We build pneumatic handling equipment. Our packaging customers need a modular vacuum gripper with suction cups for robots that move cartons, filled bags and sheets, because today they change the whole tool whenever the product changes.

1. Volume: 1,500 a year.
2. Payload: 30 kg when the load covers the whole gripping face, with robot accelerations up to 5 m/s² and a safety factor of two. A load that covers half of the face must be held at half of that payload.
3. Load surfaces may be uneven by 8 mm and slope by 10 degrees.
4. Size: at most 700 mm long and 150 mm wide, and 140 mm from the gripping face to the robot's adapter. Mass: at most 4 kg.
5. Robot side: adapter plates with M8 screws in two rows 83 mm apart. The distance along a row differs between robots, from 300 to 500 mm.
6. Air: a G3/8 hose fitting, 6 bar nominal, 8 bar at most. Switching must still work at 3 bar. Consumption at most 500 Nl/min at 6 bar.
7. Electrical: one 5-pin M12 cable, 24 V DC, at most 200 mA. The robot commands grip and release, and gets a "part held" signal.
8. If the 24 V supply fails, the load must stay held.
9. An operator must be able to read the state and change settings at the tool.
10. The gripping face must come off and go back without tools, and single worn cups must be replaceable.
11. The halls are dusty, with occasional splashes: IP54 for the electrics. People work nearby, so noise must stay below 80 dB(A) at 1 m.
12. A G1/8 port for a customer's own vacuum switch.
13. Cost to make: below 600 euros.
14. Assembly is by hand at benches. Any mould that we pay for may have at most two side movements.

---

**What 30 kg asks of the vacuum**

Lifting at 5 m/s² with a factor of two takes 30 × (9.81 + 5) × 2 = 890 N. Moving sideways takes more, because friction must carry the load along: at a coefficient of 0.5, 30 × (9.81 + 5 / 0.5) × 2 = 1,190 N. Cartons leak, so I count on only 45 % vacuum, or 46 kPa. With 42 cups each must hold 28 N, which needs 620 mm² of effective area. A 33 mm cup is 31 mm wide inside its lip and encloses 755 mm², so 82 % of that must work.

Half a load leaves 21 cups open, or 22 if its edge crosses the two middle ones; the other 20 must then hold 30 N each, with 86 % of their area. A bare 3.5 mm fitting bore would leak ten times as much as a 1.1 mm orifice. Through the orifice a cup leaks about 10.5 Nl/min, so 22 leak about 230 Nl/min. If the ejector draws less at 45 % vacuum, the orifices must shrink.

**Choices that set the layout**

| Question | Chosen | Rejected, and why |
|---|---|---|
| Vacuum source | Air ejector on the tool | Electric pump: 230 Nl/min at 45 % takes about 230 W even in an ideal pump; 200 mA at 24 V gives 4.8 W |
| Body | One aluminium extrusion as chamber and rail | Milled block: 120 × 32 × 608 mm starts at 6.3 kg, and the cutting would eat the cost target |
| Cup field | Four staggered rows | Three rows: the middle one would lie under the web that the body needs |
| Open cups | Fixed orifice | Ball check valve: moving parts at 42 places in dust |
| Plate fixing | Six spring clips | Screws need a tool |
| Air switching | Piloted poppets | Direct solenoid: a 10 mm seat at 8 bar takes 63 N, too much for a coil of a few watts |

**A plate that vacuum holds up**

Cups sit on a 3 mm plate under the body. The gasket's centre line encloses 100 × 602 mm, so 85 % vacuum presses the plate up with about 5,200 N. The cup lips enclose only 42 × 755 = 31,700 mm², about half of that area, so the load can't pull the plate off at any vacuum. The clips carry none of it.

Three ribs take this force, so the gasket stays at 2 mm. Across 110 mm the plate would bow by about 1 mm; a middle rib halves the span. That rib would in turn push up the 1.8 mm floor, so a web props it against the deck. The ejector's opening cuts through the top of the web and serves both halves of the chamber.

Without vacuum the clips face 84 N of gasket, 9 N of plate and an estimated 88 N of blow-off at 8 bar: 181 N. Six clips at 36 N give 216 N.

**Cups that follow a bag**

The bellows has one and a half folds and about 11 mm of stroke. A 10 degree slope moves the lip's edge by 3 mm each way; with 8 mm of unevenness that uses up the stroke, so a longer cup must be worked out. A load that slopes as a whole sets the outer rows 13 mm apart: the robot must then tilt the tool. Neighbouring cups stand 37.6 mm apart, and their 36 mm folds clear each other by 1.6 mm. Each neck stretches over a barbed fitting and is changed by hand.

**Making vacuum from 6 bar**

Two nozzles with 1.9 mm throats pass about 210 Nl/min each. Each jet runs through mixing bores of 4.2, 7 and 10.5 mm. Rubber flaps shut the second and third stages as vacuum deepens, so one ejector gives much flow at first and deep vacuum later. A felt-lined silencer takes the exhaust.

**Holding on when the power fails**

Supply air pushes each poppet open; pilot air under a larger piston holds it shut. The vacuum pilot is normally closed: without current it vents, the poppet opens and the ejector runs. The blow-off pilot is normally open and keeps its valve shut.

At 3 bar the seat gives 79 mm² × 0.3 MPa = 24 N, against 5 N of spring and an estimated 9 N of sticking ring. To close at 8 bar, the spring's 18 N faces that 9 N and 6 N from the land on which the poppet stands.

**Fitting it under 140 mm**

From the lips up: cup 27.5, fitting collar 4.5, plate 3, gap 1, body 32 and spacers 55 mm, so 123 mm. The spacers clear the highest screw heads by 1.5 mm. They clamp on nuts in two top slots 83 mm apart and slide from 586 mm apart to about 258 mm, or less far once the air fitting is in.

**Pieces, materials and processes**

| Pieces | Material | Process and what it asks |
|---|---|---|
| Body profile | 6063-T6 | Extruded, then milled; slots and screw channels come from the die |
| Plate, lid, valve plate | 5052-H32 | Laser cut; flat, 2.5 or 3 mm |
| Caps, base, housing, silencer, control cover and frame, clip holders | PA6-GF30 | Moulded; draft, two side movements at most |
| Cup fittings, 63,000 a year | PA6 | Moulded with two cheeks; cheaper than turned brass |
| Orifices, nozzles, poppets | Brass C360 | Turned; critical bores in one chucking |
| Cups; flaps | Natural rubber; NBR | Moulded |
| Mixing tubes | Acetal | Moulded on a stepped core |
| Clips | Stainless 301 | Stamped and formed from strip |
| Valve body | 6061-T6 | Milled; crossing drillings |
| Spacers | 6061-T6 | Hexagon bar, sawn and tapped |
| Gaskets | Closed-cell foam | Die cut; squeezed to solid stops |
| Display shell and back | PC-ABS | Moulded |
| Display bracket | S235 | Laser cut, bent, zinc-plated |

Bought: pilots, pressure sensors, connectors, screen, O-rings, inserts, slot nuts and screws.

**Wires and display**

Both connectors and both sensors are soldered to the control board, so no wire runs to its cover. Two pilots take 42 mA each, the display 15 mA and the control about 3 mA: 102 mA. The "part held" output can add up to 100 mA. The display stands on the side, joined by a 5 mm cable with an M8 plug.

**Assembly and service**

Slot nuts and clip holders slide into the open profile; then the end caps close it. The base is screwed to the deck. Tubes enter the ejector housing from the exhaust end and nozzles from the other; silencer and valve body trap them. After the control bay is closed, the ejector is screwed down through wells that the lid then covers. Display and spacers follow, and the loaded plate is latched last. The middle clips sit 19 mm off centre, and the cup pattern fits the body only one way round.

**Check against the brief**

| Need | Verdict |
|---|---|
| 1 Volume | Met: 1,500 a year suit dies and moulds for repeated shapes, cutting for flat pieces |
| 2 Payload, full and half cover | To be tested: cup area, friction and ejector flow at 45 % vacuum |
| 3 Uneven by 8 mm, 10 degrees | To be tested with a longer cup; 8 + 3 mm take all of about 11 mm of stroke |
| 4 Size | Met: 624 of 700 mm long, 135 of 150 mm wide over clips and keys, 123 of 140 mm to the adapter |
| 4 Mass | Met by estimate: 3.4 of 4 kg |
| 5 Adapter | Met: 83 mm; 300 to 500 mm along, with the air hose bent past one spacer; at 300 mm the fitting has 41 mm |
| 6 Air | Met by calculation: 420 of 500 Nl/min; switching at 3 and at 8 bar to be tested |
| 7 Electrical | M12 and signals met; current missed, 202 of 200 mA at the output's limit, which must be set lower |
| 8 Power failure | Met, while there is air |
| 9 Display | Met: screen and four keys |
| 10 Changeover | Met: clips open by hand, cups pull off |
| 11 IP54, noise | To be tested |
| 12 Switch port | Met: G1/8, plugged |
| 13 Cost | Not costed; quotes must show under 600 euros before release; the extrusion, moulded fittings and flat-cut pieces serve it |
| 14 Moulds and labour | Met: two side movements at most; bench assembly |

Trade-offs, of which the first and last stay open:
- The display cable loops about 16 mm above the adapter's face, near one edge. A wide adapter needs a notch there, so the cable must be led lower, or the buyer asked to allow the notch.
- The spacers have no washers. At 8 N m each presses about 5,000 N on 41 mm² of slot lip, or 120 MPa; 6063-T6 yields at 170 MPa.
- The stage sizes of the ejector are a first proportion and need a test rig.

One thing I don't accept: if the air fails, nothing stores vacuum, and the load drops and can injure someone. Before release the supply needs an air receiver behind a check valve that lasts until the robot has set the load down, and the robot needs a fence in case the hose bursts; both add cost at the robot. The receiver's size has still to be worked out. At 420 Nl/min the ejector draws 7 Nl each second, so a receiver that may fall by 1 bar needs 7 litres for every second of setting down. That takes the robot's longest time and, from a test, the lowest pressure that still holds the load. Also open are how the robot learns of the failure, which the receiver hides at first, and how far away the fence must stand. The model still lacks the receiver, the check valve and the fence.

design.py (build123d, millimetres) builds the pieces and their assembly, and ends with product, the parts list, where each made piece names the folder of its shop programs. Its other words: bodies: what moves as one, the first standing still; joins: how the copies of a body hold; joints: a tree, each at 0 in the pose drawn; after: joints that move first; holds_by: the pair that keeps a setting, or hand, or load; stops: copies that meet at the end of a range; springs: their two ends; cables: drawn only; order: each copy with the way it comes from, and how far; show: about six seconds of the product at work; stands: false if it is held, hung or bolted down; mounted: what a wall, door or bench holds; comes_out: pulls right out; flexes: a piece that bends as the hinge; bends: pressed aside as the other moves; limbs: a latch, tab or flap that bends as part of its piece; carries: the load of its use; yearly: how many are made in a year; spec: the ratings, loads, sizes and flows of such a product; drives: what moves each axis; tools: tool points with their payload. Part 1 of 3:

FILE: design.py
"""Vacuum area gripper: 42 bellows cups on a clip-on plate, a valve-controlled three-stage ejector and a display."""
from math import acos, cos, degrees, radians, sin, tan

from build123d import *


X, Y, Z = Vector(1, 0, 0), Vector(0, 1, 0), Vector(0, 0, 1)
UP = (Align.CENTER, Align.CENTER, Align.MIN)
CUT = Mode.SUBTRACT
SIDES = (1, -1)
DRAFT = 0.6
SLOPE = tan(radians(DRAFT))
INSIDE_R, ROOT_R = 1.2, 0.5  # inside corners of the mouldings: half a wall where walls meet, less at ribs and bosses
EDGE_BREAK = 0.3  # on cut edges that a hand meets
FOAM_T, FOAM_GAP = 1.5, 1  # sponge gaskets, free and squeezed to a solid stop
PLATE_FOAM_T, PLATE_FOAM_GAP = 3, 2  # the plate's gasket has 1 mm of squeeze, to follow a sheet that isn't flat
CORD, GROOVE_W = 1.5, 2  # O-ring cord and its groove
G18_D, G18_PITCH, G38_D, G38_PITCH = 9.73, 0.907, 16.66, 1.337  # ISO 228 G1/8 and G3/8
M3_CLEAR, M3_SINK, M4_CLEAR, M5_CLEAR = 3.4, 6.72, 4.3, 5.5
END_GASKET_RS, LID_R, LID_WINDOW_R, VALVE_PLATE_R, FRAME_R, BAY_GASKET_R = (0.6, 1), 0.5, 3, 2, 8, 0.5  # corners of the flat pieces

# Cups: 1.5 folds. The bellows tilt to suit the load, and fold up until they lie on themselves
LIP_D, WAIST_D, FOLD_D, NECK_D, CUP_H = 33, 20.4, 36, 18, 27.5
WAIST_Z, FOLD_Z, NECK_Z = 6.7, 11.5, 17.5
CUP_WALL, NECK_BORE, NECK_GRIP, CUP_TILT, CUP_STROKE = 1.5, 8, 6.5, 15, 11
CUP_PITCH, ROW_PITCH, ROW_COUNTS = 56.25, 25, (10, 11, 10, 11)
CUP_ROWS = [((1.5 - row) * ROW_PITCH, (1 - count) / 2 * CUP_PITCH, count) for row, count in enumerate(ROW_COUNTS)]  # x, first y, count
CUP_SPOTS = [(x, y + k * CUP_PITCH) for x, y, count in CUP_ROWS for k in range(count)]
COLLAR_AF, COLLAR_H, COLLAR_RIM_D, COLLAR_RIM_T = 12, 4.5, 14, 1.5
NIPPLE_THREAD_L, STEM_D, BARB_D, BARB_L = 6, 9, 12, 2.5
NIPPLE_TIP, SOCKET_D, SOCKET_L, NIPPLE_BORE = -(COLLAR_H + NECK_GRIP + BARB_L), 5, 14, 3.5
ORIFICE_D, ORIFICE_BORE, ORIFICE_LAND, INSERT_D, INSERT_BARB_D, INSERT_L = 1.1, 2, 1.5, 4.8, 5.24, 8
BARB_GROOVE = [(SOCKET_D / 2, 3.3), (INSERT_BARB_D / 2 - 0.02, 3.6), (INSERT_BARB_D / 2 - 0.02, 4.4), (SOCKET_D / 2, 5.2)]  # the barb snaps in here, and strains the nipple no longer

# Profile and plate; heights of the section count from the profile's underside
LENGTH, WIDTH, PROFILE_H, CAP_T, PLATE_T = 624, 120, 32, 8, 3
PROFILE_L, HALF_W = LENGTH - 2 * CAP_T, WIDTH / 2
PLATE_Z = CUP_H + COLLAR_H
PROFILE_Z = PLATE_Z + PLATE_T + FOAM_GAP
DECK_Z = PROFILE_Z + PROFILE_H
FLOOR_Z = PLATE_FOAM_GAP - FOAM_GAP  # between the outer ribs the underside is set back for the gasket
SHOULDER_R, COVE_DEPTH, COVE_TOP = 4, 1.8, 11.5
SLOT_X, SLOT_MOUTH = 41.5, 8.5
SLOT_W, SLOT_LIP, SLOT_DEPTH = 14, 2.2, 7.7
RAIL_Z, RAIL_MOUTH = 23, 8
RAIL_W, RAIL_DEPTH = 12, 8
WALL, CHANNEL_WALL, DECK_T, SPINE_W, SPINE_T = 1.8, 2.6, 2, 16, 3.6
STOP_X, STOP_W, STOP_END = 55, 3, 297  # three ribs on which the plate bears, so that vacuum doesn't crush its gasket; the middle one ends short of it
CAP_SCREW_X, CAP_SCREW_Z, CAP_WELL_D, CAP_WELL_DEPTH, CAP_EDGE_R = 48, 19.5, 10.2, 2.8, 1.2
CHANNEL_D, CHANNEL_THREAD_L, CAP_WALL, CAP_RIBS = 4.2, 13, 2.5, (-28, -14, 0, 14, 28)
CAP_PAD = [(-2, 0), (0, -2), (4, -2), (4, 6), (-2, 6)]  # from the screw's axis
PORT_Y = 262
PORT_THREAD_L, PORT_DEPTH, G18_DRILL = 6.5, 8.5, 8.8
SUCTION_HOLE_D, OPENING_Y, OPENING_L, OPENING_W, OPENING_DEPTH = 11, -72, 50, 16, 6
FRAME_W, FRAME_L, FRAME_BAND = 104, 606, 4  # plate gasket, of soft sponge: 5600 mm2 at 15 kPa push back with 84 N
SPACER_AF, SPACER_L, SPACER_Y = 14, 55, 293
SPACER_THREAD_L, SPACER_HOLE_L, STUD_L, STUD_PROUD = 16, 21, 20, 13  # the studs are of class 8.8
SLOT_NUT_L, FOOT_NUT_L = PROFILE_L - 2 * SPACER_Y, 14

# Clips; the strip is a list of flats and (inside radius, angle) bends: knuckle, bow, heel, the hook's crest, and a finger tab that hangs down under the plate
CLIP_YS, CLIP_W, CLIP_T, CLIP_X, CLIP_Z = (-288.5, -19, 288.5), 10, 0.5, 59.5, PROFILE_Z + RAIL_Z
PIN_D, PIN_LEAD, KNURL_D, KNURL_L, CLIP_START = 4, 0.5, 4.24, 5, 286
KNUCKLE_R = PIN_D / 2
CLIP_PATH = [0.6, (KNUCKLE_R, -270), 1.6, (45, -32), 1.15, (2, -104), 2.65, (2, 65), 3.2, (2, 62), 4.5]  # hook and tab
# Degrees by which bends go further than they sit. The knuckle is curled 0.1 under its pin and drags with 60 N mm, so that an opened clip stays open.
# Bow and heel give 2 mm at 18 N/mm: six clips pull with 216 N, against 84 N of gasket, 9 N of weight and 53 N of blow-off at 6 bar (88 N at 8)
CLIP_OVERBENT = {1: 7, 3: 8, 5: 13}
CATCH_X, CATCH_W, CATCH_L = 55, 3, 12  # slots in the plate that take the hooks
HOLDER_L, HOLDER_PROUD, HOLDER_GAP, HOLDER_FLOOR = 24, 3.7, 10.6, -3
HOLDER_TAIL, HOLDER_SCREW_Y = 19, 15.5  # a tail lies deep in the slot beside the lugs
HOLDER_WAYS = (1, -1, -1)  # the way along y that each tail points
HOLDER_INSERT_L, HOLDER_SCREW_L, HOLDER_TIP_D = 3, 5, 2.4
DIMPLE_D, DIMPLE_PILOT_D, DIMPLE_DEPTH = 4, 2, 1.5  # the screw's tip stands in a countersink, which places the clip over its slot in the plate
DIMPLE_YS = [y + way * HOLDER_SCREW_Y for y, way in zip(CLIP_YS, HOLDER_WAYS)]

# Ejector; its frame has its origin on the centre line of the housing
EJ_HALF_W, EJ_HALF_H, BASE_T = 41.5, 21, 4.5
EJECTOR_Z = DECK_Z + BASE_T + EJ_HALF_H
NOSE_Y, SHELL_Y, FLANGE_Y, EXHAUST_Y, FEED_Y, FRAME_Y, COVER_Y, INLET_Y = -212, -207, -128.5, -121.5, 47, 53, 98, 102
LID_T, RIM_W = 2.5, 1.1
LID_Z = EJ_HALF_H - LID_T
LEDGE_Z = LID_Z - FOAM_GAP
LID_BOSS_D, LID_COLLAR_D, BRACKET_COLLAR_D, COLLAR_PLAY = 10, 6.4, 7.6, 0.4  # the lid is clamped on collars that stand through its gasket
LID_INSERT_L, LID_HOLE_L, BOSS_CORE_Z = 6, 7.2, 7  # blind holes in bosses that are cored from below
LID_SCREWS = [(-30, -110.5), (30, -110.5), (0, -35), (0, 6)]
BRACKET_X, BRACKET_YS = 32, (-72, 41)
BRACKET_HOLES = [(side * BRACKET_X, y) for side in SIDES for y in BRACKET_YS]
EAR_YS, EAR_TIP_X, EAR_R, EAR_ROOT, EAR_PAD = (-61, 24), 53, 8, 20, 1.5
FORK_X, FORK_W, FORK_R = 47.5, 6, 2  # each ear ends in two rounded prongs
BASE_HALF_W, BASE_FRONT, BASE_REAR = 33, -116, 45
BASE_SEAL_OUTS, BASE_SEAL_PLAY = (1.5, 5.5), 0.5  # edges of the sponge rings round the opening: 560 mm2, which 17 N squeeze to the floor of their recesses
BASE_SPIGOT_OUTS, BASE_SPIGOT_L = (-1.9, -0.2), 1.5  # it drops into the deck's opening
HOUSING_SCREWS = [(s * 32.5, y) for s in SIDES for y in (-55, 18)]  # each in a well under the lid, close to an ear of the base
BASE_BOSS_D, BASE_BOSS_H, BASE_INSERT_L, BASE_INSERT_TOP = 9, 4, 6, 7  # the inserts go in from below, against a shoulder
WELL_D, WELL_WALL, WELL_FLOOR = 8.4, 2, 3
WELL_Z = BASE_BOSS_H + WELL_FLOOR - EJ_HALF_H
SIDE_WALL, HOUSING_WALL, ROOM_FRONT, ROOM_REAR, CHIMNEY_IN, CHIMNEY_OUT = 3.6, 2.5, -110.5, 35, 1.8, 5.2

TRAIN_X, BARREL_R = 16, (10.8, 13.3)
THROAT_D, JET_D, NOZZLE_BORE, NOZZLE_TIP_Y, THROAT_Y = 1.9, 2.8, 6, 23, (28, 34)
NOZZLE_SEAT_D, NOZZLE_COLLAR_D, NOZZLE_COLLAR_T, SPIGOT_D, SPIGOT_L = 15.5, 17, 2, 10, 5
NOZZLE_RING_Y, SPIGOT_RING_Y, NOZZLE_RING_D, SPIGOT_RING_D = 40, 49.4, 13, 7.5
FLANGE_YS, FLANGE_T, SEAT_RS, RING_DS = (10, -28, -88), 4, (8.25, 9.25, 10.25), (14, 16, 18)
SEAT_RELIEF, SEAT_LEAD = 0.4, 0.8  # behind each seat the bore is wider than its ring, which passes the ports untouched
TUBE_TIP_Y, STAGE_DS, STAGE_RS, EXIT_D, RING_STRETCH = 20, (4.2, 7, 10.5), (4.2, 5.7, 7.4), 15, 0.2
MOUTH_R = SEAT_RS[2] + SEAT_RELIEF + 0.35
WINDOWS = ((-7, -13, 6.6), (-60, -68, 9.6))  # from, to, height
KEY_WS, KEY_T, KEY_R = (4, 6), 2.5, 14.8  # unequal, so a tube fits only with its flaps up
FLAP_R, FLAP_T, FLAP_L, FLAP_ARC, FLAP_TAB_T, FLAP_TAB_Z, FLAP_TAB_W, FLAP_LIFT = 9.4, 1, 27, 100, 1.9, 5.6, 8, 5
PORT_W, STAGE_PORTS = 8, ((24, 12), (-6.5, 7), (-15, 7), (-44.5, 7), (-53, 7))  # middle, length

# Silencer; a section is (half width at the corners, half width at the middle, half height)
SHELL_ROOT, SHELL_FRONT, SHELL_WALL = (28.4, 33, 18.3), (27.6, 31.8, 15.6), 2.2
NOSE_W, NOSE_H, NOSE_R, NOSE_WALL, NOSE_FLARE, VANE_T, VANE_L = 43, 14.5, 5, 1.7, 4.5, 2, 12.5
RIB_COUNT, RIB_PITCH, RIB_W, RIB_Z, RIB_END_Y = 7, 4.8, 2.8, 20, -190
CORNER_X, CORNER_Z = 35, 14.7
SILENCER_SCREWS, SILENCER_PINS = [(s * CORNER_X, -s * CORNER_Z) for s in SIDES], [(s * CORNER_X, s * CORNER_Z) for s in SIDES]
SILENCER_SEAT_Y = FLANGE_Y + 1
PILOT_HOLE_D, CORNER_BOSS = 2.4, 3.2
LINER_W, LINER_H, LINER_T, LINER_L = 56, 24, 3, 82.8

# Valve body: inlet column, flange on the housing, and gallery bar
COLUMN_X, COLUMN_R, LABEL, LABEL_DEPTH = -17, 4, (-39.5, 52, -24.5, 78), 0.4
BAR_X, BAR_Y, BAR_BOTTOM, BAR_TOP, FLANGE_HALF_H, BODY_R = 38, 62.5, -15, 12, 17.5, 4
BODY_BOTTOM = -EJ_HALF_H
RELIEF, RELIEF_Z = (-9, FRAME_Y, 27, BAR_Y + 4), 11
INLET_AT, INLET_THREAD_L, INLET_DRILL_D, INLET_DEPTH = (-29.5, 8.5), 12, 15.25, 14  # depths count from the spot face
SPOT_D, SPOT_DEPTH = 23, 2  # the sealing face of a G3/8 port to ISO 1179-1
SPOT_Y = INLET_Y - SPOT_DEPTH
SUPPLY_AT, SUPPLY_D = (INLET_AT[0], 10), 8
VALVES = {"vacuum valve": (-26, 57), "blow-off valve": (-32, 77)}
VALVE_D, SEAT_D, SEAT_Z, STROKE, GALLERY_D, PLUG_L = 12, 10, 4, 2.5, 7, 8
GALLERY_Y = VALVES["vacuum valve"][1]
BLOW_AT, BLOW_D, SENSE_AT, SENSE_D = (-35.5, 2), 3, (0, 6.5), 2
THROTTLE_D, THROTTLE_L = 1.1, 1.5  # blow-off gets 60 Nl/min at 6 bar, which raise 0.9 kPa in the chamber with every cup covered
FACE_RING_D, FACE_SEAT_D, FACE_SEAT_DEPTH, FEED_D, SPIGOT_DEPTH = 4, 7.2, 1.15, 6, 6
SENSOR_SPOTS, SENSOR_SEAT_D, SENSOR_SEAT_DEPTH = [(SENSE_AT[0], 59.3), (10, 59.3)], 3.4, 2.2  # vacuum, air pressure
SENSOR_FLOORS, SENSOR_BORE, SENSOR_LEAD = (SENSE_AT[1], 0), 1.5, 0.4
DOWELS, DOWEL_D, DOWEL_L, DOWEL_DEPTH, DOWEL_HOLE_D = [(5, 59.5), (24.5, 59.5)], 2, 8, 4, 2.05  # they take the board before its sensors reach their seats
BODY_SCREWS, COVER_SCREWS = [(-6, 14), (20, 14), (5, -9.5), (27, -9.5)], [(-1.5, -9.5), (34, 6.5)]
BOARD_SCREWS, PLATE_SCREWS, VALVE_PLATE_T = [(-12, 60), (30, 60)], [(-37.3, 51.5), (-37.3, 65), (-21.2, 75), (-33, 90)], 3
# The pilots stand on the column's side, each over three ports: supply above, then the working port, then exhaust
PILOT_YS, PILOT_Z, PILOT_SIZE, PILOT_BLOCK_H, PILOT_SCREW_Y = (68, 83), 3.5, (25, 10, 11), 9, 3.5
PILOT_PITCH, PILOT_PORT_D, RISER_X, RISER_D = 3.5, 1.5, -23.5, 2.2  # a riser leads from each working port down to its piston
VENT_AT, VENT_D = (-19.7, -0.8), 3  # the pilots exhaust through the rear face, outside the cover
POCKET_RS, POCKET_L = (8, 4), 10.2  # round each bore and its riser, as long as the outside of a 16 x 1.5 ring
POPPET_Z, PISTON_D, PISTON_TOP = BODY_BOTTOM + STROKE, 11.92, 13.5
PISTON_RING_D, PISTON_ROOT_D, PISTON_RING_Z = 9, 9.36, 7.5  # greased, and squeezed by 12 %: it slides with 3 N
POPPET_HEAD_D, POPPET_STEM_D, POPPET_NECK_D, POPPET_BEAD_D, WASHER_Z, WASHER_T = 11.2, 6, 4, 5.4, 21.2, 1.5
FOOT_D, FOOT_L, FOOT_LAND_D, FOOT_HOLE_D, FOOT_HOLE_Z = 8, 3.5, 6.8, 2, 2
SPRING_D, SPRING_WIRE, SPRING_COILS, SPRING_FREE = 5.5, 0.8, 6.5, 12.4  # light when shut, for opening at 2 bar; stiff, to break the piston's ring loose from the open stop
SPRING_POCKET_D, SPRING_POCKET_L = 6, 9
SPRING_L = STROKE + SPRING_POCKET_L

# Control bay: frame, cover and the column close it, with a sponge gasket at each of the cover's two rims
COVER_WALL, LAMP_AT, LAMP_D = 2, (0, 60.5), 3
COVER_FRONT, COVER_SIDE = FRAME_Y + FOAM_GAP, COLUMN_X + FOAM_GAP
BAY_BAND, FRAME_PLAY = 3, 0.1  # width of the gaskets; the frame's glue line
M12_AT, M8_AT, CONNECTOR_L, CONNECTOR_PLAY, ELBOW_Y, ELBOW_L = (5, 3), (23, 5), 11, 0.5, 113, 14  # both connectors stand on the board
CONTROL_BOARD, BOARD_T, BOARD_SCREW_D = (-15, 56.5, 37, 93.5), 1.6, 2.7  # x and y of two corners
PILOT_HEADERS = [(8, 70), (20, 70)]  # sockets under the control board, open from below and from the side
HEADER_H, SIDE_HEADER_H, SIDE_HEADER_REACH = 6, 2.8, 4.4  # where a lead leaves its JST PH socket
TWIST_D, WIRE_D, FLAT_CABLE_T, WIRE_SPREAD = 2, 1.1, 0.3, 1.2  # the cable's AWG 24 cores in pairs, the pilots' AWG 26 wires, the screen's flat cable

# Display; its frame has z toward the viewer of the screen and its origin in the middle of its back
BRACKET_T, BRACKET_R, BRACKET_TAB_W, BRACKET_LOW, BRACKET_HIGH = 2, 1.6, 10, 3, 18.5
BRACKET_IN = EJ_HALF_W + BRACKET_R
DISPLAY_AT, DISPLAY_L, DISPLAY_H, DISPLAY_T, BACK_T, DISPLAY_R = (BRACKET_IN + BRACKET_T, -16.5, 1), 82, 40, 25, 2, 1.5
BEVEL_H, BEVEL_DEPTH, BEVEL_END = 9.5, 5, (-9.5, 0)
SCREEN_AT, SCREEN_W, WINDOW_W, WINDOW_T = (16, 1.2), 26, 28.4, 1
KEY_SPOTS, KEY_W = [(x, y) for y in (9.3, -2.2) for x in (-14.8, -3.7)], 8.8
DISPLAY_LAMP_AT, DISPLAY_LAMP_D, GROMMET_AT, CABLE_D = (36.8, 0), 2, (29, 7), 5
GROMMET_D, GROMMET_BARB, GROMMET_BARB_L = 6.2, 0.3, 1.1
DISPLAY_WALL, DISPLAY_BOARD_Z, DISPLAY_BOARD = 2, 16.4, (-38, -16, 38.3, 16)
DISPLAY_CORD, DISPLAY_CORD_GAP, DISPLAY_INNER_R, LIP_T, LIP_H = 1.2, 0.9, 3, 1.2, 2.3  # an O-ring round the back's lip seals in the shell
LEAD_ANGLE, LEAD_L, LEAD_R, RING_STEP = 20, 0.8, 0.2, 0.5  # lead-ins to ISO 3601-2 on lip and shell; a step holds the ring beyond the shell's
LEAD_SLOPE = tan(radians(LEAD_ANGLE))
DISPLAY_SCREWS, DISPLAY_SCREW_D, DISPLAY_SEAT_Z = [(34.5, 12.5), (34.5, -12.5), (-24, 10.5), (-24, -7.5)], 2.4, 4
BACK_SCREWS, LCD_AT, LCD_SIZE, SWITCH_H = [(-12, 10), (18, 10)], (16, -0.4), (31.5, 33.7, 3.5), 2.1
BACK_BOSS_D, BACK_INSERT_L, HEEL = 8, 4, (-28, -14.8, 28, -13.2)  # the heel rests on the ejector when the keys are pressed
DISPLAY_HEADER, SCREEN_HEADER = (GROMMET_AT[0], -4), (LCD_AT[0], -7)  # sockets behind the display board
DISPLAY_BOARD_TOP = DISPLAY_BOARD_Z + BOARD_T


# ---------------------------------------------------------------- features used by many pieces
def across(y):
    """The plane at y on which a sketch has the coordinates x and z; it looks toward -y."""
    return Plane.XZ.offset(-y)


def pegs(points, way, d, length, draft=0, mode=Mode.ADD):
    """Round bosses or holes from each point along way; with draft they narrow from d as they go."""
    with Locations(*[Plane(point, z_dir=way) for point in points]):
        if draft:
            Cone(d / 2, d / 2 - length * tan(radians(draft)), length, align=UP, mode=mode)
        else:
            Cylinder(d / 2, length, align=UP, mode=mode)


def bosses(points, way, d, length, draft):
    """Round bosses that run into their floor with a radius."""
    foot, tip = d / 2 + ROOT_R + 0.1, d / 2 - length * tan(radians(draft))
    boss = revolve(Plane.XZ * rounded_plan([(0, -0.5), (foot, -0.5), (foot, 0), (d / 2, 0, ROOT_R), (tip, length), (0, length)], 0), Axis.Z, mode=Mode.PRIVATE)
    for point in points:
        add(Plane(point, z_dir=way) * boss)


def tapped(points, way, thread, drill, length, depth):
    pegs(points, way, thread, length, mode=CUT)
    pegs(points, way, drill, depth, mode=CUT)


def at_y(spots, y):
    return [(x, y, z) for x, z in spots]


def at_z(spots, z):
    return [(x, y, z) for x, y in spots]


def outline(points, plane=Plane.XY, radius=0):
    with BuildSketch(plane) as sketch:
        with BuildLine():
            Polyline(points, close=True)
        make_face()
        if radius:
            fillet(sketch.vertices(), radius)
    return sketch.sketch


def rounded_plan(corners, z):
    with BuildSketch(Plane.XY.offset(z)) as sketch:
        add(outline([corner[:2] for corner in corners]))
        for x, y, radius in (corner for corner in corners if len(corner) == 3):
            fillet(sketch.vertices().sort_by_distance((x, y, 0))[0], radius)
    return sketch.sketch


def panel(u0, v0, u1, v1, plane=Plane.XY, radius=0):
    """A rectangle between two corners."""
    with BuildSketch(plane) as sketch:
        with Locations(((u0 + u1) / 2, (v0 + v1) / 2)):
            RectangleRounded(abs(u1 - u0), abs(v1 - v0), radius) if radius else Rectangle(abs(u1 - u0), abs(v1 - v0))
    return sketch.sketch


def core(mouth, way, depth, draft):
    """The room that a mould's core leaves behind a rectangular mouth, with all its corners rounded."""
    with BuildPart() as room:
        extrude(mouth, depth, dir=way, taper=draft)
        fillet(room.edges().sort_by(Axis((0, 0, 0), way))[4:], INSIDE_R)
    return room.part


def within(edges, low, high):
    """The edges whose middles lie between two corners."""
    return [edge for edge in edges if all(a < at < b for a, at, b in zip(low, edge.center(), high))]


def both_sides(half):
    return half + [(-x, y) for x, y in reversed(half)]


def ring_groove(r, root_d, middle, way=1):
    """The four corners of an O-ring groove in a turned outline that runs along way."""
    first, last = middle - way * GROOVE_W / 2, middle + way * GROOVE_W / 2
    return [(r, first), (root_d / 2, first), (root_d / 2, last), (r, last)]


def opening(out, z):
    """The outline of the vacuum opening, grown by out, at height z."""
    with BuildSketch(Plane.XY.offset(z)) as sketch:
        with Locations((0, OPENING_Y)):
            SlotOverall(OPENING_L + 2 * out, OPENING_W + 2 * out, rotation=90)
    return sketch.sketch


# ---------------------------------------------------------------- body
def body_outline(low):
    """The outer line of the profile, carried down to low."""
    with BuildSketch() as sketch:
        with BuildLine():
            Polyline((0, low), (HALF_W, low), (HALF_W, 1.2))
            ThreePointArc((HALF_W, 1.2), (HALF_W - 1.3, 6), (HALF_W - COVE_DEPTH, COVE_TOP))
            Polyline((HALF_W - COVE_DEPTH, COVE_TOP), (HALF_W, COVE_TOP + 1.2), (HALF_W, PROFILE_H - SHOULDER_R))
            RadiusArc((HALF_W, PROFILE_H - SHOULDER_R), (HALF_W - SHOULDER_R, PROFILE_H), -SHOULDER_R)
            Polyline((HALF_W - SHOULDER_R, PROFILE_H), (0, PROFILE_H), (0, low))
        make_face()
        mirror(about=Plane.YZ)
    return sketch.sketch


def chamber_outline():
    """The vacuum chamber inside the profile."""
    inner, under_slot, under_rail = SLOT_X - SLOT_W / 2 - WALL, PROFILE_H - SLOT_DEPTH - WALL, RAIL_Z - RAIL_W / 2 - WALL
    side, boss = HALF_W - COVE_DEPTH - WALL, CAP_SCREW_X - CHANNEL_D / 2 - CHANNEL_WALL
    return outline(both_sides([(side + 1.2, FLOOR_Z + WALL), (side, 7), (side, under_rail), (boss + 2, under_rail), (boss, under_rail + 2), (boss, under_slot), (inner, under_slot),
                               (inner, PROFILE_H - DECK_T), (SPINE_W / 2 + 3, PROFILE_H - DECK_T), (SPINE_W / 2, PROFILE_H - SPINE_T)]), radius=1)


def profile_section():
    with BuildSketch() as sketch:
        add(body_outline(0))
        add(panel(-STOP_X, 0, STOP_X, FLOOR_Z), mode=CUT)
        add([panel(x - STOP_W / 2, -FOAM_GAP, x + STOP_W / 2, FLOOR_Z) for x in (-STOP_X, 0, STOP_X)])
        for s in SIDES:
            add(panel(s * SLOT_X - SLOT_W / 2, PROFILE_H - SLOT_DEPTH, s * SLOT_X + SLOT_W / 2, PROFILE_H - SLOT_LIP), mode=CUT)
            add(panel(s * (HALF_W - RAIL_DEPTH), RAIL_Z - RAIL_W / 2, s * (HALF_W - WALL), RAIL_Z + RAIL_W / 2), mode=CUT)
            with Locations((s * SLOT_X, PROFILE_H)):
                Rectangle(SLOT_MOUTH, SLOT_DEPTH, mode=CUT)
            with Locations((s * HALF_W, RAIL_Z)):
                Rectangle(RAIL_DEPTH, RAIL_MOUTH, mode=CUT)
        fillet([v for v in sketch.vertices() if v.Y < PROFILE_H - SHOULDER_R - 0.1 or abs(v.X) < HALF_W - SHOULDER_R - 0.1], 0.4)
        add(chamber_outline(), mode=CUT)
        add(panel(-WALL / 2, 0, WALL / 2, PROFILE_H))  # a web props the deck on the middle rib
        fillet([v for v in sketch.vertices() if abs(abs(v.X) - WALL / 2) < 0.01 and 0 < v.Y < PROFILE_H], 1)
        with Locations([(s * CAP_SCREW_X, CAP_SCREW_Z) for s in SIDES]):
            Circle(CHANNEL_D / 2, mode=CUT)
    return sketch.sketch


def make_profile():
    with BuildPart() as profile:
        extrude(Plane.XZ * profile_section(), PROFILE_L / 2, both=True)
        pegs(at_z(CUP_SPOTS, 0), Z, SUCTION_HOLE_D, FLOOR_Z + WALL + 1, mode=CUT)
        extrude(opening(0, PROFILE_H - OPENING_DEPTH), OPENING_DEPTH, mode=CUT)  # it opens into both halves of the chamber
        tapped([(0, PORT_Y, PROFILE_H)], -Z, G18_D, G18_DRILL, PORT_THREAD_L, PORT_DEPTH)  # G1/8 port for a vacuum switch
        for s in SIDES:
            dimples = [(s * (HALF_W - RAIL_DEPTH), y, RAIL_Z) for y in DIMPLE_YS]
            pegs(dimples, -s * X, DIMPLE_D, DIMPLE_DEPTH, 45, CUT)
            pegs(dimples, -s * X, DIMPLE_PILOT_D, DIMPLE_DEPTH, mode=CUT)
        for end in SIDES:
            extrude(panel(-STOP_W, end * STOP_END, STOP_W, end * PROFILE_L / 2, Plane.XY.offset(FLOOR_Z)), -PLATE_FOAM_GAP, mode=CUT)
            pegs([(s * CAP_SCREW_X, end * PROFILE_L / 2, CAP_SCREW_Z) for s in SIDES], -end * Y, 5, CHANNEL_THREAD_L, mode=CUT)
    return profile.part


def cap_pockets():
    """The end cap is cored wherever the profile is hollow, and along its skirt."""
    with BuildSketch(across(-FOAM_GAP)) as sketch:
        add(chamber_outline())
        for s in SIDES:
            add(panel(s * SLOT_X - SLOT_W / 2, PROFILE_H - SLOT_DEPTH, s * SLOT_X + SLOT_W / 2, PROFILE_H - SLOT_LIP))
            add(panel(s * (HALF_W - RAIL_DEPTH), RAIL_Z - RAIL_W / 2, s * (HALF_W - 2), RAIL_Z + RAIL_W / 2))
        with Locations([(s * CAP_SCREW_X, CAP_SCREW_Z) for s in SIDES]):
            RectangleRounded(CAP_WELL_D + 2.6, CAP_WELL_D + 2.6, 1, mode=CUT)
        with Locations([(x, PROFILE_H / 2) for x in CAP_RIBS]):
            Rectangle(1.6, PROFILE_H, mode=CUT)
        add(panel(2 - STOP_X, -2.2, STOP_X - 2, FLOOR_Z - 0.2))
        add(panel(2 - HALF_W, -2.4, HALF_W - 2, -1))
    return sketch.faces()


def make_end_cap():
    screws = [(s * CAP_SCREW_X, CAP_SCREW_Z) for s in SIDES]
    with BuildPart() as cap:
        extrude(across(-FOAM_GAP) * body_outline(-PLATE_T - FOAM_GAP), CAP_T - FOAM_GAP, dir=-Y, taper=1)
        fillet(cap.faces().sort_by(Axis.Y)[0].edges(), CAP_EDGE_R)
        for pocket in cap_pockets():
            extrude(across(-FOAM_GAP) * pocket, CAP_T - FOAM_GAP - CAP_WALL, dir=-Y, taper=1, mode=CUT)
        for s in SIDES:  # tongues that locate the cap in the mouths of the side slots
            extrude(panel(s * (HALF_W - 1.9), RAIL_Z - RAIL_MOUTH / 2 + 0.15, s * (HALF_W - 0.1), RAIL_Z + RAIL_MOUTH / 2 - 0.15, across(-FOAM_GAP)), 3, dir=Y, taper=3)
        for s in SIDES:  # pads beside the gasket, through which the screws clamp the cap to the profile
            extrude(outline([(s * (CAP_SCREW_X + x), CAP_SCREW_Z + z) for x, z in CAP_PAD], across(-FOAM_GAP)), FOAM_GAP, dir=Y)
            extrude(panel(s * STOP_X - STOP_W / 2, 0.1 - FOAM_GAP, s * STOP_X + STOP_W / 2, 0, across(-FOAM_GAP)), FOAM_GAP, dir=Y)
        extrude(panel(-0.8, 5, 0.8, 25, across(-FOAM_GAP)), FOAM_GAP, dir=Y)  # vacuum draws this pad onto the web
        pegs(at_y(screws, -CAP_T), Y, CAP_WELL_D, CAP_WELL_DEPTH, 1, CUT)
        pegs(at_y(screws, -CAP_T), Y, M5_CLEAR, CAP_T, mode=CUT)
    return cap.part


END_GASKET_EDGE = both_sides([(59.3, FLOOR_Z + 0.2), (57.9, 8), (57.9, 16.8), (46.9, 16.8), (45.3, 18.4), (45.3, 31.6)])
END_GASKET_WINDOW = both_sides([(54, FLOOR_Z + 3.6), (54, 12.5), (41, 12.5), (41, 20.5), (31, 20.5), (31, 27)])


def make_end_gasket():
    with BuildPart() as gasket:
        with BuildSketch():
            add(outline(END_GASKET_EDGE, radius=END_GASKET_RS[0]))
            add(outline(END_GASKET_WINDOW, radius=END_GASKET_RS[1]), mode=CUT)
        extrude(amount=FOAM_T)
    return gasket.part


def make_spacer():
    """M8 at both ends: the lower thread takes the stud, the upper one the robot's adapter.

    The foot keeps its corners, which lie across the slot: it stands on 41 mm2, with 120 MPa at the 8 N m that it is tightened to."""
    flat, corner = SPACER_AF / 2, SPACER_AF / 2 / cos(radians(30)) + 0.4
    rise = (corner - flat + 0.2) * tan(radians(30))
    with BuildPart() as spacer:
        with BuildSketch():
            RegularPolygon(flat, 6, major_radius=False)
        extrude(amount=SPACER_L)
        hole = [(0, SPACER_HOLE_L + 1.24), (3.4, SPACER_HOLE_L), (3.4, SPACER_THREAD_L), (4, SPACER_THREAD_L), (4, 0.3), (4.3, 0)]
        revolve(outline([*hole, (corner, 0), (corner, SPACER_L - rise), (flat - 0.2, SPACER_L), *((r, SPACER_L - z) for r, z in reversed(hole))], Plane.XZ), Axis.Z, mode=Mode.INTERSECT)
    return spacer.part


def make_clip():
    """A leaf that grips its pin, pulls the plate up, and snaps into it with the crest of its hook; a finger behind the tab draws it off."""
    with BuildPart() as clip:
        with BuildSketch(Plane.XZ):
            with BuildLine():
                radial = Vector(cos(radians(CLIP_START)), sin(radians(CLIP_START)))
                heading = radial.rotate(Axis.Z, -90)
                point, middle = radial * (KNUCKLE_R + CLIP_T / 2) - heading * CLIP_PATH[0], []
                for step in CLIP_PATH:
                    if isinstance(step, tuple):
                        middle.append(JernArc(point, heading, step[0] + CLIP_T / 2, step[1], mode=Mode.PRIVATE))
                    else:
                        middle.append(Line(point, point + heading * step, mode=Mode.PRIVATE))
                    point, heading = middle[-1] @ 1, middle[-1] % 1
                beside = lambda edge, u, side: edge @ u + (edge % u).rotate(Axis.Z, 90) * side * CLIP_T / 2
                for edge, step in zip(middle, CLIP_PATH):
                    for s in SIDES:
                        ThreePointArc([beside(edge, u, s) for u in (0, 0.5, 1)]) if isinstance(step, tuple) else Line(beside(edge, 0, s), beside(edge, 1, s))
                for edge, u in ((middle[0], 0), (middle[-1], 1)):
                    Line([beside(edge, u, s) for s in SIDES])
            make_face()
        extrude(amount=CLIP_W / 2, both=True)
    return clip.part


HOLDER_BACK, HOLDER_SHOULDER = HALF_W - RAIL_DEPTH + 0.5 - CLIP_X, HALF_W - WALL - CLIP_X


def make_clip_holder():
    """A T-foot in the side slot, with two lugs for the clip's pin. A set screw in its tail jacks it against the slot's lips, and is reached with the clip in place."""
    lug_h, on_shoulder = RAIL_MOUTH / 2 - 0.2, Plane.YZ.offset(HOLDER_SHOULDER)
    screw_at = [(HOLDER_BACK, HOLDER_SCREW_Y, 0)]
    with BuildPart() as holder:
        extrude(panel(-HOLDER_L / 2, 0.25 - RAIL_W / 2, HOLDER_TAIL, RAIL_W / 2 - 0.25, on_shoulder, 0.5), HOLDER_SHOULDER - HOLDER_BACK, dir=-X, taper=1)
        extrude(panel(-HOLDER_GAP / 2, -3.1, HOLDER_GAP / 2, 3.1, on_shoulder), HOLDER_SHOULDER - HOLDER_FLOOR, dir=-X, taper=1, mode=CUT)
        for s in SIDES:
            extrude(panel(s * HOLDER_GAP / 2, -lug_h, s * HOLDER_L / 2, lug_h, on_shoulder), HOLDER_PROUD - HOLDER_SHOULDER, taper=1)
            extrude(panel(s * 6, -3.6, s * 10, 3.6, Plane.YZ.offset(HOLDER_BACK), 0.6), 3.2, taper=2, mode=CUT)
        fillet(holder.edges().group_by(Axis.X)[-1].filter_by(Axis.Y), 2)
        extrude(panel(HOLDER_L / 2, -RAIL_MOUTH / 2, HOLDER_TAIL + 1, RAIL_MOUTH / 2, on_shoulder), HOLDER_SHOULDER - HOLDER_FLOOR, dir=-X, taper=1, mode=CUT)
        pegs([(0, -HOLDER_L / 2, 0)], Y, PIN_D, HOLDER_L, mode=CUT)
        pegs([(0, -HOLDER_L / 2, 0)], Y, PIN_D + 2 * PIN_LEAD, PIN_LEAD, 45, CUT)
        pegs(screw_at, X, 4, HOLDER_INSERT_L, mode=CUT)  # M3 insert, with a shoulder that takes the screw's thrust
        pegs(screw_at, X, 3.2, HOLDER_FLOOR - HOLDER_BACK, mode=CUT)
    return holder.part


# ---------------------------------------------------------------- gripping plate
CATCH_SPOTS = [(s * CATCH_X, y) for s in SIDES for y in CLIP_YS]


def make_carrier_plate():
    with BuildPart() as plate:
        with BuildSketch():
            RectangleRounded(WIDTH, PROFILE_L, 1)
            with Locations(CUP_SPOTS):
                Circle(G18_D / 2, mode=CUT)  # G1/8
            with Locations(CATCH_SPOTS):
                RectangleRounded(CATCH_W, CATCH_L, 0.5, mode=CUT)
        extrude(amount=PLATE_T)
        chamfer([edge for face in plate.faces().filter_by(Plane.XY) for edge in face.outer_wire().edges()], EDGE_BREAK)
    return plate.part


def make_plate_gasket():
    with BuildPart() as gasket:
        with BuildSketch():
            RectangleRounded(FRAME_W, FRAME_L, FRAME_R)
            RectangleRounded(FRAME_W - 2 * FRAME_BAND, FRAME_L - 2 * FRAME_BAND, FRAME_R - FRAME_BAND, mode=CUT)
        extrude(amount=PLATE_FOAM_T)
    return gasket.part


def make_nipple():
    """G1/8 into the plate, where its polyamide rim seals; vacuum draws the barbed orifice insert onto the socket's shoulder."""
    neck, seat = -COLLAR_H - NECK_GRIP, NIPPLE_TIP + SOCKET_L
    with BuildPart() as nipple:
        with BuildSketch():
            RegularPolygon(COLLAR_AF / 2, 6, major_radius=False)
        extrude(amount=-COLLAR_H, taper=1)
        pegs([(0, 0, 0)], -Z, COLLAR_RIM_D, COLLAR_RIM_T)
        revolve(outline([(0, NIPPLE_TIP), (3.8, NIPPLE_TIP), (BARB_D / 2, neck - 0.5), (BARB_D / 2, neck), (STEM_D / 2, neck), (STEM_D / 2, 0), (G18_D / 2, 0),
                         (G18_D / 2, NIPPLE_THREAD_L - 0.7), (G18_D / 2 - 0.7, NIPPLE_THREAD_L), (0, NIPPLE_THREAD_L)], Plane.XZ), Axis.Z)
        revolve(outline([(0, NIPPLE_TIP), (SOCKET_D / 2 + 0.4, NIPPLE_TIP), (SOCKET_D / 2 + 0.15, NIPPLE_TIP + 0.5), (SOCKET_D / 2, seat - INSERT_L + 2),
                         *((r, seat - INSERT_L + z) for r, z in BARB_GROOVE), (SOCKET_D / 2, seat),
                         (NIPPLE_BORE / 2, seat), (NIPPLE_BORE / 2 + 0.2, NIPPLE_THREAD_L), (0, NIPPLE_THREAD_L)], Plane.XZ), Axis.Z, mode=CUT)
    return nipple.part


INSERT_OUTLINE = [(INSERT_D / 2 - 0.4, INSERT_L), (INSERT_D / 2, INSERT_L - 0.4), (INSERT_D / 2, 5.6), (INSERT_BARB_D / 2, 4.2), (INSERT_BARB_D / 2, 3.8),
                  (INSERT_D / 2, 3.5), (INSERT_D / 2, 0)]


def make_orifice_insert():
    with BuildPart() as insert:
        revolve(outline([(ORIFICE_D / 2, INSERT_L), *INSERT_OUTLINE, (ORIFICE_BORE / 2, 0), (ORIFICE_BORE / 2, INSERT_L - ORIFICE_LAND - 0.27), (ORIFICE_D / 2, INSERT_L - ORIFICE_LAND)],
                        Plane.XZ), Axis.Z)
    return insert.part


CUP_INSIDE = [(LIP_D / 2 - 1, 0), (WAIST_D / 2 - CUP_WALL - 1.2, WAIST_Z - 0.1), (FOLD_D / 2 - CUP_WALL, FOLD_Z), (NECK_D / 2 - 1.5, NECK_Z - 0.8),
              (NECK_D / 2 - 2.5, CUP_H - NECK_GRIP), (NECK_BORE / 2, CUP_H - NECK_GRIP), (NECK_BORE / 2, CUP_H)]


def make_cup():
    waist, fold, neck = (WAIST_D / 2 - 0.6, WAIST_Z), (FOLD_D / 2 + 1.2, FOLD_Z), (NECK_D / 2, NECK_Z)
    with BuildPart() as cup:
        with BuildSketch(Plane.XZ) as wall:
            add(outline([*CUP_INSIDE, (NECK_D / 2, CUP_H), neck, fold, waist, (LIP_D / 2, 0.7), (LIP_D / 2, 0)]))
            for corner, radius in ((waist, 0.9), (fold, 1.1), (neck, 2), ((NECK_D / 2, CUP_H), 0.8), (CUP_INSIDE[1], 2.2), (CUP_INSIDE[2], 0.4)):
                fillet(wall.vertices().sort_by_distance((*corner, 0))[0], radius)
        revolve(axis=Axis.Z)
    return cup.part


# ---------------------------------------------------------------- ejector
FOOT_SCREWS = [(s * SLOT_X, y) for s in SIDES for y in EAR_YS]
BASE_POCKETS = [(-24, -113.5, 24, -105), (16, -103, 27, -42), (-27, -103, -16, -42), (1, -38.5, 30.5, 1), (-30.5, -38.5, -1, 1), (1, 3, 27, 42.5), (-27, 3, -1, 42.5)]


def make_ejector_base():
    """It lies on the deck, and the housing on it, face to face; the seals sit in recesses."""
    neck = EAR_ROOT - (FORK_X - BASE_HALF_W)
    with BuildPart() as base:
        with BuildSketch():
            add(panel(-BASE_HALF_W, BASE_FRONT, BASE_HALF_W, BASE_REAR))
            for s in SIDES:
                for y in EAR_YS:
                    add(outline([(s * BASE_HALF_W, y - EAR_ROOT), (s * FORK_X, y - neck), (s * FORK_X, y + neck), (s * BASE_HALF_W, y + EAR_ROOT)]))
            add(panel(-BASE_HALF_W - 1, BASE_FRONT, BASE_HALF_W + 1, BASE_FRONT + 11))
        extrude(amount=BASE_T + EAR_PAD, taper=1)
        for s in SIDES:
            for y in EAR_YS:
                for way in SIDES:
                    extrude(panel(s * SLOT_X, y + way * FORK_W / 2, s * EAR_TIP_X, y + way * EAR_R, radius=FORK_R), BASE_T + EAR_PAD, taper=1)
        extrude(panel(-EJ_HALF_W, BASE_FRONT - 1, EJ_HALF_W, BASE_REAR + 1, Plane.XY.offset(BASE_T)), EAR_PAD, mode=CUT)
        extrude(opening(BASE_SPIGOT_OUTS[1], 0), -BASE_SPIGOT_L, taper=10)
        extrude(opening(BASE_SPIGOT_OUTS[0], -BASE_SPIGOT_L), BASE_SPIGOT_L + BASE_T, taper=1, mode=CUT)
        for z in (0, BASE_T - FOAM_GAP):
            extrude(opening(BASE_SEAL_OUTS[1] + BASE_SEAL_PLAY, z) - opening(BASE_SEAL_OUTS[0] - BASE_SEAL_PLAY, z), FOAM_GAP, dir=Z, mode=CUT)
        for pocket in BASE_POCKETS:
            extrude(panel(*pocket, radius=2), BASE_T - 2.2, taper=2, mode=CUT)
        pegs(at_z(HOUSING_SCREWS, BASE_T), Z, BASE_BOSS_D, BASE_BOSS_H, 2)  # they locate the housing
        pegs(at_z(HOUSING_SCREWS, 0), Z, 5, BASE_INSERT_TOP, mode=CUT)  # M4 inserts
        pegs(at_z(HOUSING_SCREWS, 0), Z, M4_CLEAR, BASE_T + BASE_BOSS_H, mode=CUT)
        with Locations(at_z(FOOT_SCREWS, BASE_T - 0.1)):
            CounterSinkHole(2.25, 4.48, counter_sink_angle=90)
    return base.part


def make_base_seal():
    with BuildPart() as seal:
        extrude(opening(BASE_SEAL_OUTS[1], 0) - opening(BASE_SEAL_OUTS[0], 0), FOAM_T, dir=Z)
    return seal.part


def barrel_bore():
    """One barrel from its nozzle seat to the exhaust: three seats for the tube's rings, with drafted bores between."""
    points = [(0, ROOM_REAR), (SEAT_RS[0] - 0.25, ROOM_REAR)]
    for k, (r, y) in enumerate(zip(SEAT_RS, FLANGE_YS)):
        if k == 1:
            points.append((SEAT_RS[0] + SEAT_RELIEF + (FLANGE_YS[0] - y - FLANGE_T) * SLOPE, y + FLANGE_T / 2 + 0.5))
        points += [(r, y + FLANGE_T / 2), (r, y - FLANGE_T / 2 + SEAT_LEAD), (r + SEAT_RELIEF, y - FLANGE_T / 2)]
    return outline(points + [(MOUTH_R, EXHAUST_Y + 0.4), (MOUTH_R + 0.4, EXHAUST_Y), (0, EXHAUST_Y)])


def barrel_outside():
    """It widens toward the exhaust, and runs into the floor of each cored end with a radius."""
    rear, front = ([(r - 0.15, end), (r, wall + way * HOUSING_WALL, INSIDE_R), (r + 2, wall + way * HOUSING_WALL), (r + 2, wall + way), (r, wall + way)]
                   for r, end, wall, way in zip(BARREL_R, (FEED_Y, EXHAUST_Y), (ROOM_REAR, ROOM_FRONT), SIDES))
    return rounded_plan([(0, FEED_Y), *rear, *reversed(front), (0, EXHAUST_Y)], 0)


def nozzle_seat():
    r, collar = NOZZLE_SEAT_D / 2, FEED_Y - NOZZLE_COLLAR_T
    return outline([(0, ROOM_REAR), (r, ROOM_REAR), (r, collar - 1), (r + 0.4, collar), (NOZZLE_COLLAR_D / 2 + 0.15, collar), (NOZZLE_COLLAR_D / 2 + 0.2, FEED_Y), (0, FEED_Y)])

def make_ejector_housing():
    """Two barrels in a web. The room above the web is under vacuum; a chimney leads down from it to the profile."""
    inner, low, web = EJ_HALF_W - SIDE_WALL, -EJ_HALF_H, -HOUSING_WALL
    foot = EJ_HALF_W - 2 * EJ_HALF_H * SLOPE
    front_recess, rear_recess = ROOM_FRONT - HOUSING_WALL - EXHAUST_Y, FEED_Y - ROOM_REAR - HOUSING_WALL
    trains = [(s * TRAIN_X, 0, 0) for s in SIDES]
    with BuildPart() as housing:
        extrude(outline(both_sides([(foot, low), (EJ_HALF_W, EJ_HALF_H)]), across(FEED_Y)), FEED_Y - EXHAUST_Y, dir=-Y)
        extrude(panel(RIM_W - EJ_HALF_W, EXHAUST_Y - 1, EJ_HALF_W - RIM_W, FEED_Y + 1, Plane.XY.offset(EJ_HALF_H)), LEDGE_Z - EJ_HALF_H, taper=1, mode=CUT)
        fillet(housing.edges().filter_by(Axis.Y).group_by(Axis.Z)[1], ROOT_R)
        # vacuum room, lower room and the two cored ends
        extrude(panel(-inner, ROOM_FRONT, inner, ROOM_REAR, Plane.XY.offset(LEDGE_Z)), -LEDGE_Z, taper=DRAFT, mode=CUT)
        extrude(panel(-inner - 0.4, ROOM_FRONT, inner + 0.4, ROOM_REAR, Plane.XY.offset(low)), web - low, taper=DRAFT, mode=CUT)
        for y, way, depth in ((EXHAUST_Y, Y, front_recess), (FEED_Y, -Y, rear_recess)):
            add(core(panel(-inner - 0.6, low + HOUSING_WALL, inner + 0.6, LEDGE_Z - HOUSING_WALL, across(y)), way, depth, 1), mode=CUT)
        # barrels, the rooms' corners, and the chimney
        barrel = revolve(barrel_outside(), Axis.Y, mode=Mode.PRIVATE)
        with Locations(trains):
            add(barrel)
        fillet(within(housing.edges(), (1 - foot, ROOM_FRONT - 0.5, low + 1), (foot - 1, ROOM_REAR + 0.5, LEDGE_Z - 1)), INSIDE_R)
        extrude(opening(CHIMNEY_OUT + 0.2, web), low - web, taper=DRAFT)
        fillet(housing.edges(Select.NEW), ROOT_R)
        with BuildPart(mode=CUT) as chimney:
            extrude(opening(CHIMNEY_IN, low), -low, taper=DRAFT)
            with Locations(trains):
                add(barrel, mode=CUT)
            fillet(chimney.edges(Select.NEW).filter_by_position(Axis.Z, low, web), INSIDE_R)
        with BuildPart(mode=CUT):  # its mouth is kept free of the barrels' fillets
            extrude(opening(CHIMNEY_IN, 0), 2 * INSIDE_R)
            with Locations(trains):
                add(barrel, mode=CUT)
        # bosses
        pegs(at_z(LID_SCREWS, 0), Z, LID_BOSS_D, LEDGE_Z, DRAFT)
        pegs(at_z(LID_SCREWS, 0), -Z, 8.4, -low, DRAFT)
        pegs(at_z(HOUSING_SCREWS, 0), Z, WELL_D + 2 * WELL_WALL, LEDGE_Z, DRAFT)
        pegs(at_z(HOUSING_SCREWS, 0), -Z, WELL_D + 2 * WELL_WALL, -low, DRAFT)
        for x, y in BRACKET_HOLES:
            if y < ROOM_REAR:
                pegs([(x, y, 0)], Z, 12.6, LEDGE_Z, DRAFT)
                pegs([(x, y, web - INSIDE_R)], Z, 7, BOSS_CORE_Z - web + INSIDE_R, DRAFT, CUT)
            else:
                extrude(panel(x - 4.8, LEDGE_Z - 9, x + 4.8, LEDGE_Z - 1, across(FEED_Y - rear_recess)), rear_recess, dir=Y, taper=1)
        for s in SIDES:
            for first, last in ((CORNER_Z - CORNER_BOSS, LEDGE_Z - 0.3), (CORNER_BOSS - CORNER_Z, low + 1)):
                extrude(panel(s * (CORNER_X - CORNER_BOSS), first, s * (foot - 1), last, across(EXHAUST_Y + front_recess), 1), front_recess, taper=1)
        pegs(at_y([*BODY_SCREWS, BLOW_AT, SENSE_AT], FEED_Y - rear_recess), Y, 8.8, rear_recess, 1)
        extrude(panel(-inner, EXHAUST_Y - 1, inner, FEED_Y + 1, Plane.XY.offset(LEDGE_Z)), LID_T, mode=CUT)
        pegs(at_z(LID_SCREWS, LEDGE_Z), Z, LID_COLLAR_D, FOAM_GAP)
        pegs(at_z(BRACKET_HOLES, LEDGE_Z), Z, BRACKET_COLLAR_D, FOAM_GAP)
        # bores, stage ports, key notches and holes
        bores = [revolve(half, Axis.Y, mode=Mode.PRIVATE) for half in (barrel_bore(), nozzle_seat())]
        ports = [extrude(panel(-PORT_W / 2, y - length / 2, PORT_W / 2, y + length / 2, Plane.XY.offset(BARREL_R[1]), 1.5), -8, taper=1, mode=Mode.PRIVATE) for y, length in STAGE_PORTS]
        notches = [extrude(panel(-w / 2 - 0.15, 0, w / 2 + 0.15, s * KEY_R, across(EXHAUST_Y)), KEY_T, dir=Y, mode=Mode.PRIVATE) for w, s in zip(KEY_WS, SIDES)]
        with Locations(trains):
            add(bores + ports + notches, mode=CUT)
        pegs(at_z(LID_SCREWS, LID_Z), -Z, 4, LID_HOLE_L, mode=CUT)  # M3 inserts
        pegs(at_z(LID_SCREWS, low), Z, 4, BOSS_CORE_Z - low, DRAFT, CUT)
        pegs(at_z(LID_SCREWS, low), Z, 5.4, 15, DRAFT, CUT)
        pegs(at_z(BRACKET_HOLES, LID_Z), -Z, 6, LID_HOLE_L, mode=CUT)  # M5 inserts
        pegs(at_z(HOUSING_SCREWS, LEDGE_Z), -Z, WELL_D, LEDGE_Z - WELL_Z, DRAFT, CUT)
        pegs(at_z(HOUSING_SCREWS, low), Z, BASE_BOSS_D + 0.4, BASE_BOSS_H, 2, CUT)
        pegs(at_z(HOUSING_SCREWS, low), Z, M4_CLEAR + 0.2, WELL_Z - low, mode=CUT)
        pegs(at_y(SILENCER_SCREWS + SILENCER_PINS, EXHAUST_Y), Y, PILOT_HOLE_D, front_recess, mode=CUT)
        pegs(at_y([(s * (CORNER_X + CORNER_BOSS), -CORNER_Z - CORNER_BOSS) for s in SIDES], EXHAUST_Y), Y, 2, front_recess - HOUSING_WALL, 1, CUT)
        pegs(at_y(BODY_SCREWS, FEED_Y), -Y, 4, 8, mode=CUT)
        pegs(at_y([BLOW_AT], FEED_Y), -Y, BLOW_D + 0.3, FEED_Y - ROOM_REAR - THROTTLE_L, DRAFT, CUT)
        pegs(at_y([BLOW_AT], FEED_Y), -Y, THROTTLE_D, rear_recess + 4, mode=CUT)
        pegs(at_y([SENSE_AT], FEED_Y), -Y, BLOW_D + 0.3, rear_recess + 4, DRAFT, CUT)
    return housing.part


LID_EDGE = (RIM_W + 0.3 - EJ_HALF_W, EXHAUST_Y + 0.2, EJ_HALF_W - RIM_W - 0.3, FEED_Y - 0.2)
LID_WINDOWS = [(-35, -103, 35, -80), (-24, -76, 24, -41.5), (-35, -28.5, 35, -0.5), (-24, 12.5, 24, 33)]


def make_lid():
    with BuildPart() as lid:
        extrude(panel(*LID_EDGE, radius=LID_R), LID_T)
        pegs(at_z(BRACKET_HOLES, 0), Z, M5_CLEAR, LID_T, mode=CUT)
        with Locations(at_z(LID_SCREWS, LID_T)):
            CounterSinkHole(M3_CLEAR / 2, M3_SINK / 2, counter_sink_angle=90)
    return lid.part


def make_lid_gasket():
    with BuildPart() as gasket:
        with BuildSketch():
            add(panel(*LID_EDGE, radius=LID_R))
            add([panel(*window, radius=LID_WINDOW_R) for window in LID_WINDOWS], mode=CUT)
            with Locations(BRACKET_HOLES):
                Circle((BRACKET_COLLAR_D + COLLAR_PLAY) / 2, mode=CUT)
            with Locations(LID_SCREWS):
                Circle((LID_COLLAR_D + COLLAR_PLAY) / 2, mode=CUT)
        extrude(amount=FOAM_T)
    return gasket.part


NOZZLE_R, SPIGOT_R, SPIGOT_END = NOZZLE_SEAT_D / 2 - 0.1, SPIGOT_D / 2 - 0.04, FEED_Y + SPIGOT_L
NOZZLE_FRONT = [(2.4, NOZZLE_TIP_Y), (5, ROOM_REAR), (NOZZLE_R - 0.5, ROOM_REAR), (NOZZLE_R, ROOM_REAR + 1), (NOZZLE_R, FEED_Y - NOZZLE_COLLAR_T),
                (NOZZLE_COLLAR_D / 2, FEED_Y - NOZZLE_COLLAR_T)]
NOZZLE_REAR = [(NOZZLE_COLLAR_D / 2, FEED_Y), (SPIGOT_R, FEED_Y), (SPIGOT_R, SPIGOT_END - 0.6), (SPIGOT_R - 0.35, SPIGOT_END)]


def make_drive_nozzle():
    """A Laval nozzle; its spigot enters the valve body and locates it."""
    with BuildPart() as nozzle:
        revolve(outline([(JET_D / 2, NOZZLE_TIP_Y), *NOZZLE_FRONT[:4], *ring_groove(NOZZLE_R, NOZZLE_RING_D, NOZZLE_RING_Y), *NOZZLE_FRONT[4:],
                         *NOZZLE_REAR[:2], *ring_groove(SPIGOT_R, SPIGOT_RING_D, SPIGOT_RING_Y), *NOZZLE_REAR[2:], (NOZZLE_BORE / 2, SPIGOT_END), (NOZZLE_BORE / 2, THROAT_Y[1]),
                         (THROAT_D / 2, THROAT_Y[1] - (NOZZLE_BORE - THROAT_D) / 2 / tan(radians(59))), (THROAT_D / 2, THROAT_Y[0])]), Axis.Y)
    return nozzle.part


def tube_bore():
    """Three mixing bores, each wider than the last, then the diffuser."""
    starts, points = (TUBE_TIP_Y - 3, WINDOWS[0][0], WINDOWS[1][0], FLANGE_YS[2] + 4), []
    for d, first, last in zip(STAGE_DS, starts, starts[1:]):
        points += [(d / 2, first), (d / 2 + (first - last) * SLOPE, last)]
    return outline([(0, starts[0]), *points, (EXIT_D / 2, EXHAUST_Y), (0, EXHAUST_Y)])


def flap_place(stage):
    """Where the flap of the second or third stage lies in its barrel: (y, z) of its origin."""
    return FLANGE_YS[stage] - FLANGE_T / 2 - GROOVE_W, SEAT_RS[stage] + SEAT_RELIEF - FLAP_R


def make_diffuser_tube():
    points = [(0, TUBE_TIP_Y), (3.4, TUBE_TIP_Y)]
    for k, (y, seat, ring, r) in enumerate(zip(FLANGE_YS, SEAT_RS, RING_DS, STAGE_RS)):
        first, last = y + FLANGE_T / 2, y - FLANGE_T / 2
        points += [(r, first + 0.2), (seat - 0.1, first), *ring_groove(seat - 0.1, ring + RING_STRETCH, y, -1), (seat - 0.1, last)]
        if k < 2:  # the groove and collar that anchor a flap, then the swelling round the next window
            collar, window = last - GROOVE_W, WINDOWS[k][0]
            points += [(r, last - 0.05), (r, collar + 0.05), (seat - 2, collar), (seat - 2, collar - 1.2), (r, collar - 1.5), (r, window + 2.5), (STAGE_RS[k + 1], window + 1)]
    rim = MOUTH_R - 0.2
    points += [(STAGE_RS[2] + 0.1, FLANGE_YS[2] - FLANGE_T / 2 - 0.2), (EXIT_D / 2 + 1.8, EXHAUST_Y + KEY_T + 0.2), (rim, EXHAUST_Y + KEY_T), (rim, EXHAUST_Y), (0, EXHAUST_Y)]
    with BuildPart() as tube:
        revolve(outline(points), Axis.Y)
        for stage in (0, 1):
            y, z = flap_place(stage)
            extrude(panel(-FLAP_TAB_W / 2 + 1, 0, FLAP_TAB_W / 2 - 1, FLAP_TAB_Z + z, across(y - 0.5)), GROOVE_W + 1, dir=Y)  # the flat that clocks the flap
        for w, s in zip(KEY_WS, SIDES):
            extrude(panel(-w / 2, 0, w / 2, s * KEY_R, across(EXHAUST_Y)), KEY_T, dir=Y)
        revolve(tube_bore(), Axis.Y, mode=CUT)
        pegs([(0, TUBE_TIP_Y, 0)], -Y, STAGE_DS[0] + 6 * tan(radians(10)), 3, 10, CUT)
        for first, last, height in WINDOWS:
            for s in SIDES:
                extrude(panel(last - 0.15, -height / 2 - 0.15, first + 0.15, height / 2 + 0.15, Plane.YZ.offset(s * 8)), 8, dir=-s * X, taper=1, mode=CUT)
    return tube.part


def make_flap():
    """A curved rubber leaf that lies against the barrel's wall under the ports; its tab sits behind a flange."""
    grown = FLAP_L * SLOPE
    leaf = [(FLAP_R, FLAP_TAB_T), (FLAP_R, 0), (FLAP_R + grown, -FLAP_L), (FLAP_R + grown - FLAP_T, -FLAP_L), (FLAP_R - FLAP_T, 0), (FLAP_R - FLAP_T, FLAP_TAB_T)]
    with BuildPart() as flap:
        revolve(outline(leaf, Plane.XY.rotated((0, -90 - FLAP_ARC / 2, 0))), Axis.Y, FLAP_ARC)
        extrude(outline(both_sides([(FLAP_TAB_W / 2, FLAP_TAB_Z), (FLAP_TAB_W / 2 + 0.1, FLAP_R - FLAP_T - 0.6), (1.5, FLAP_R - FLAP_T / 2)]), across(0)), FLAP_TAB_T, dir=Y)
    return flap.part


def shell_section(y, inset=0):
    """The silencer's outline at y: flat above and below, bulged at the sides."""
    share = (y - FLANGE_Y) / (SHELL_Y - FLANGE_Y)
    corner, middle, high = (root + (front - root) * share - inset for root, front in zip(SHELL_ROOT, SHELL_FRONT))
    corner += inset / 2
    with BuildSketch(across(y)) as sketch:
        with BuildLine():
            for s in SIDES:
                ThreePointArc((s * corner, high), (s * middle, 0), (s * corner, -high))
                Line((-corner, s * high), (corner, s * high))
        make_face()
        fillet(sketch.vertices(), 2)
    return sketch.sketch
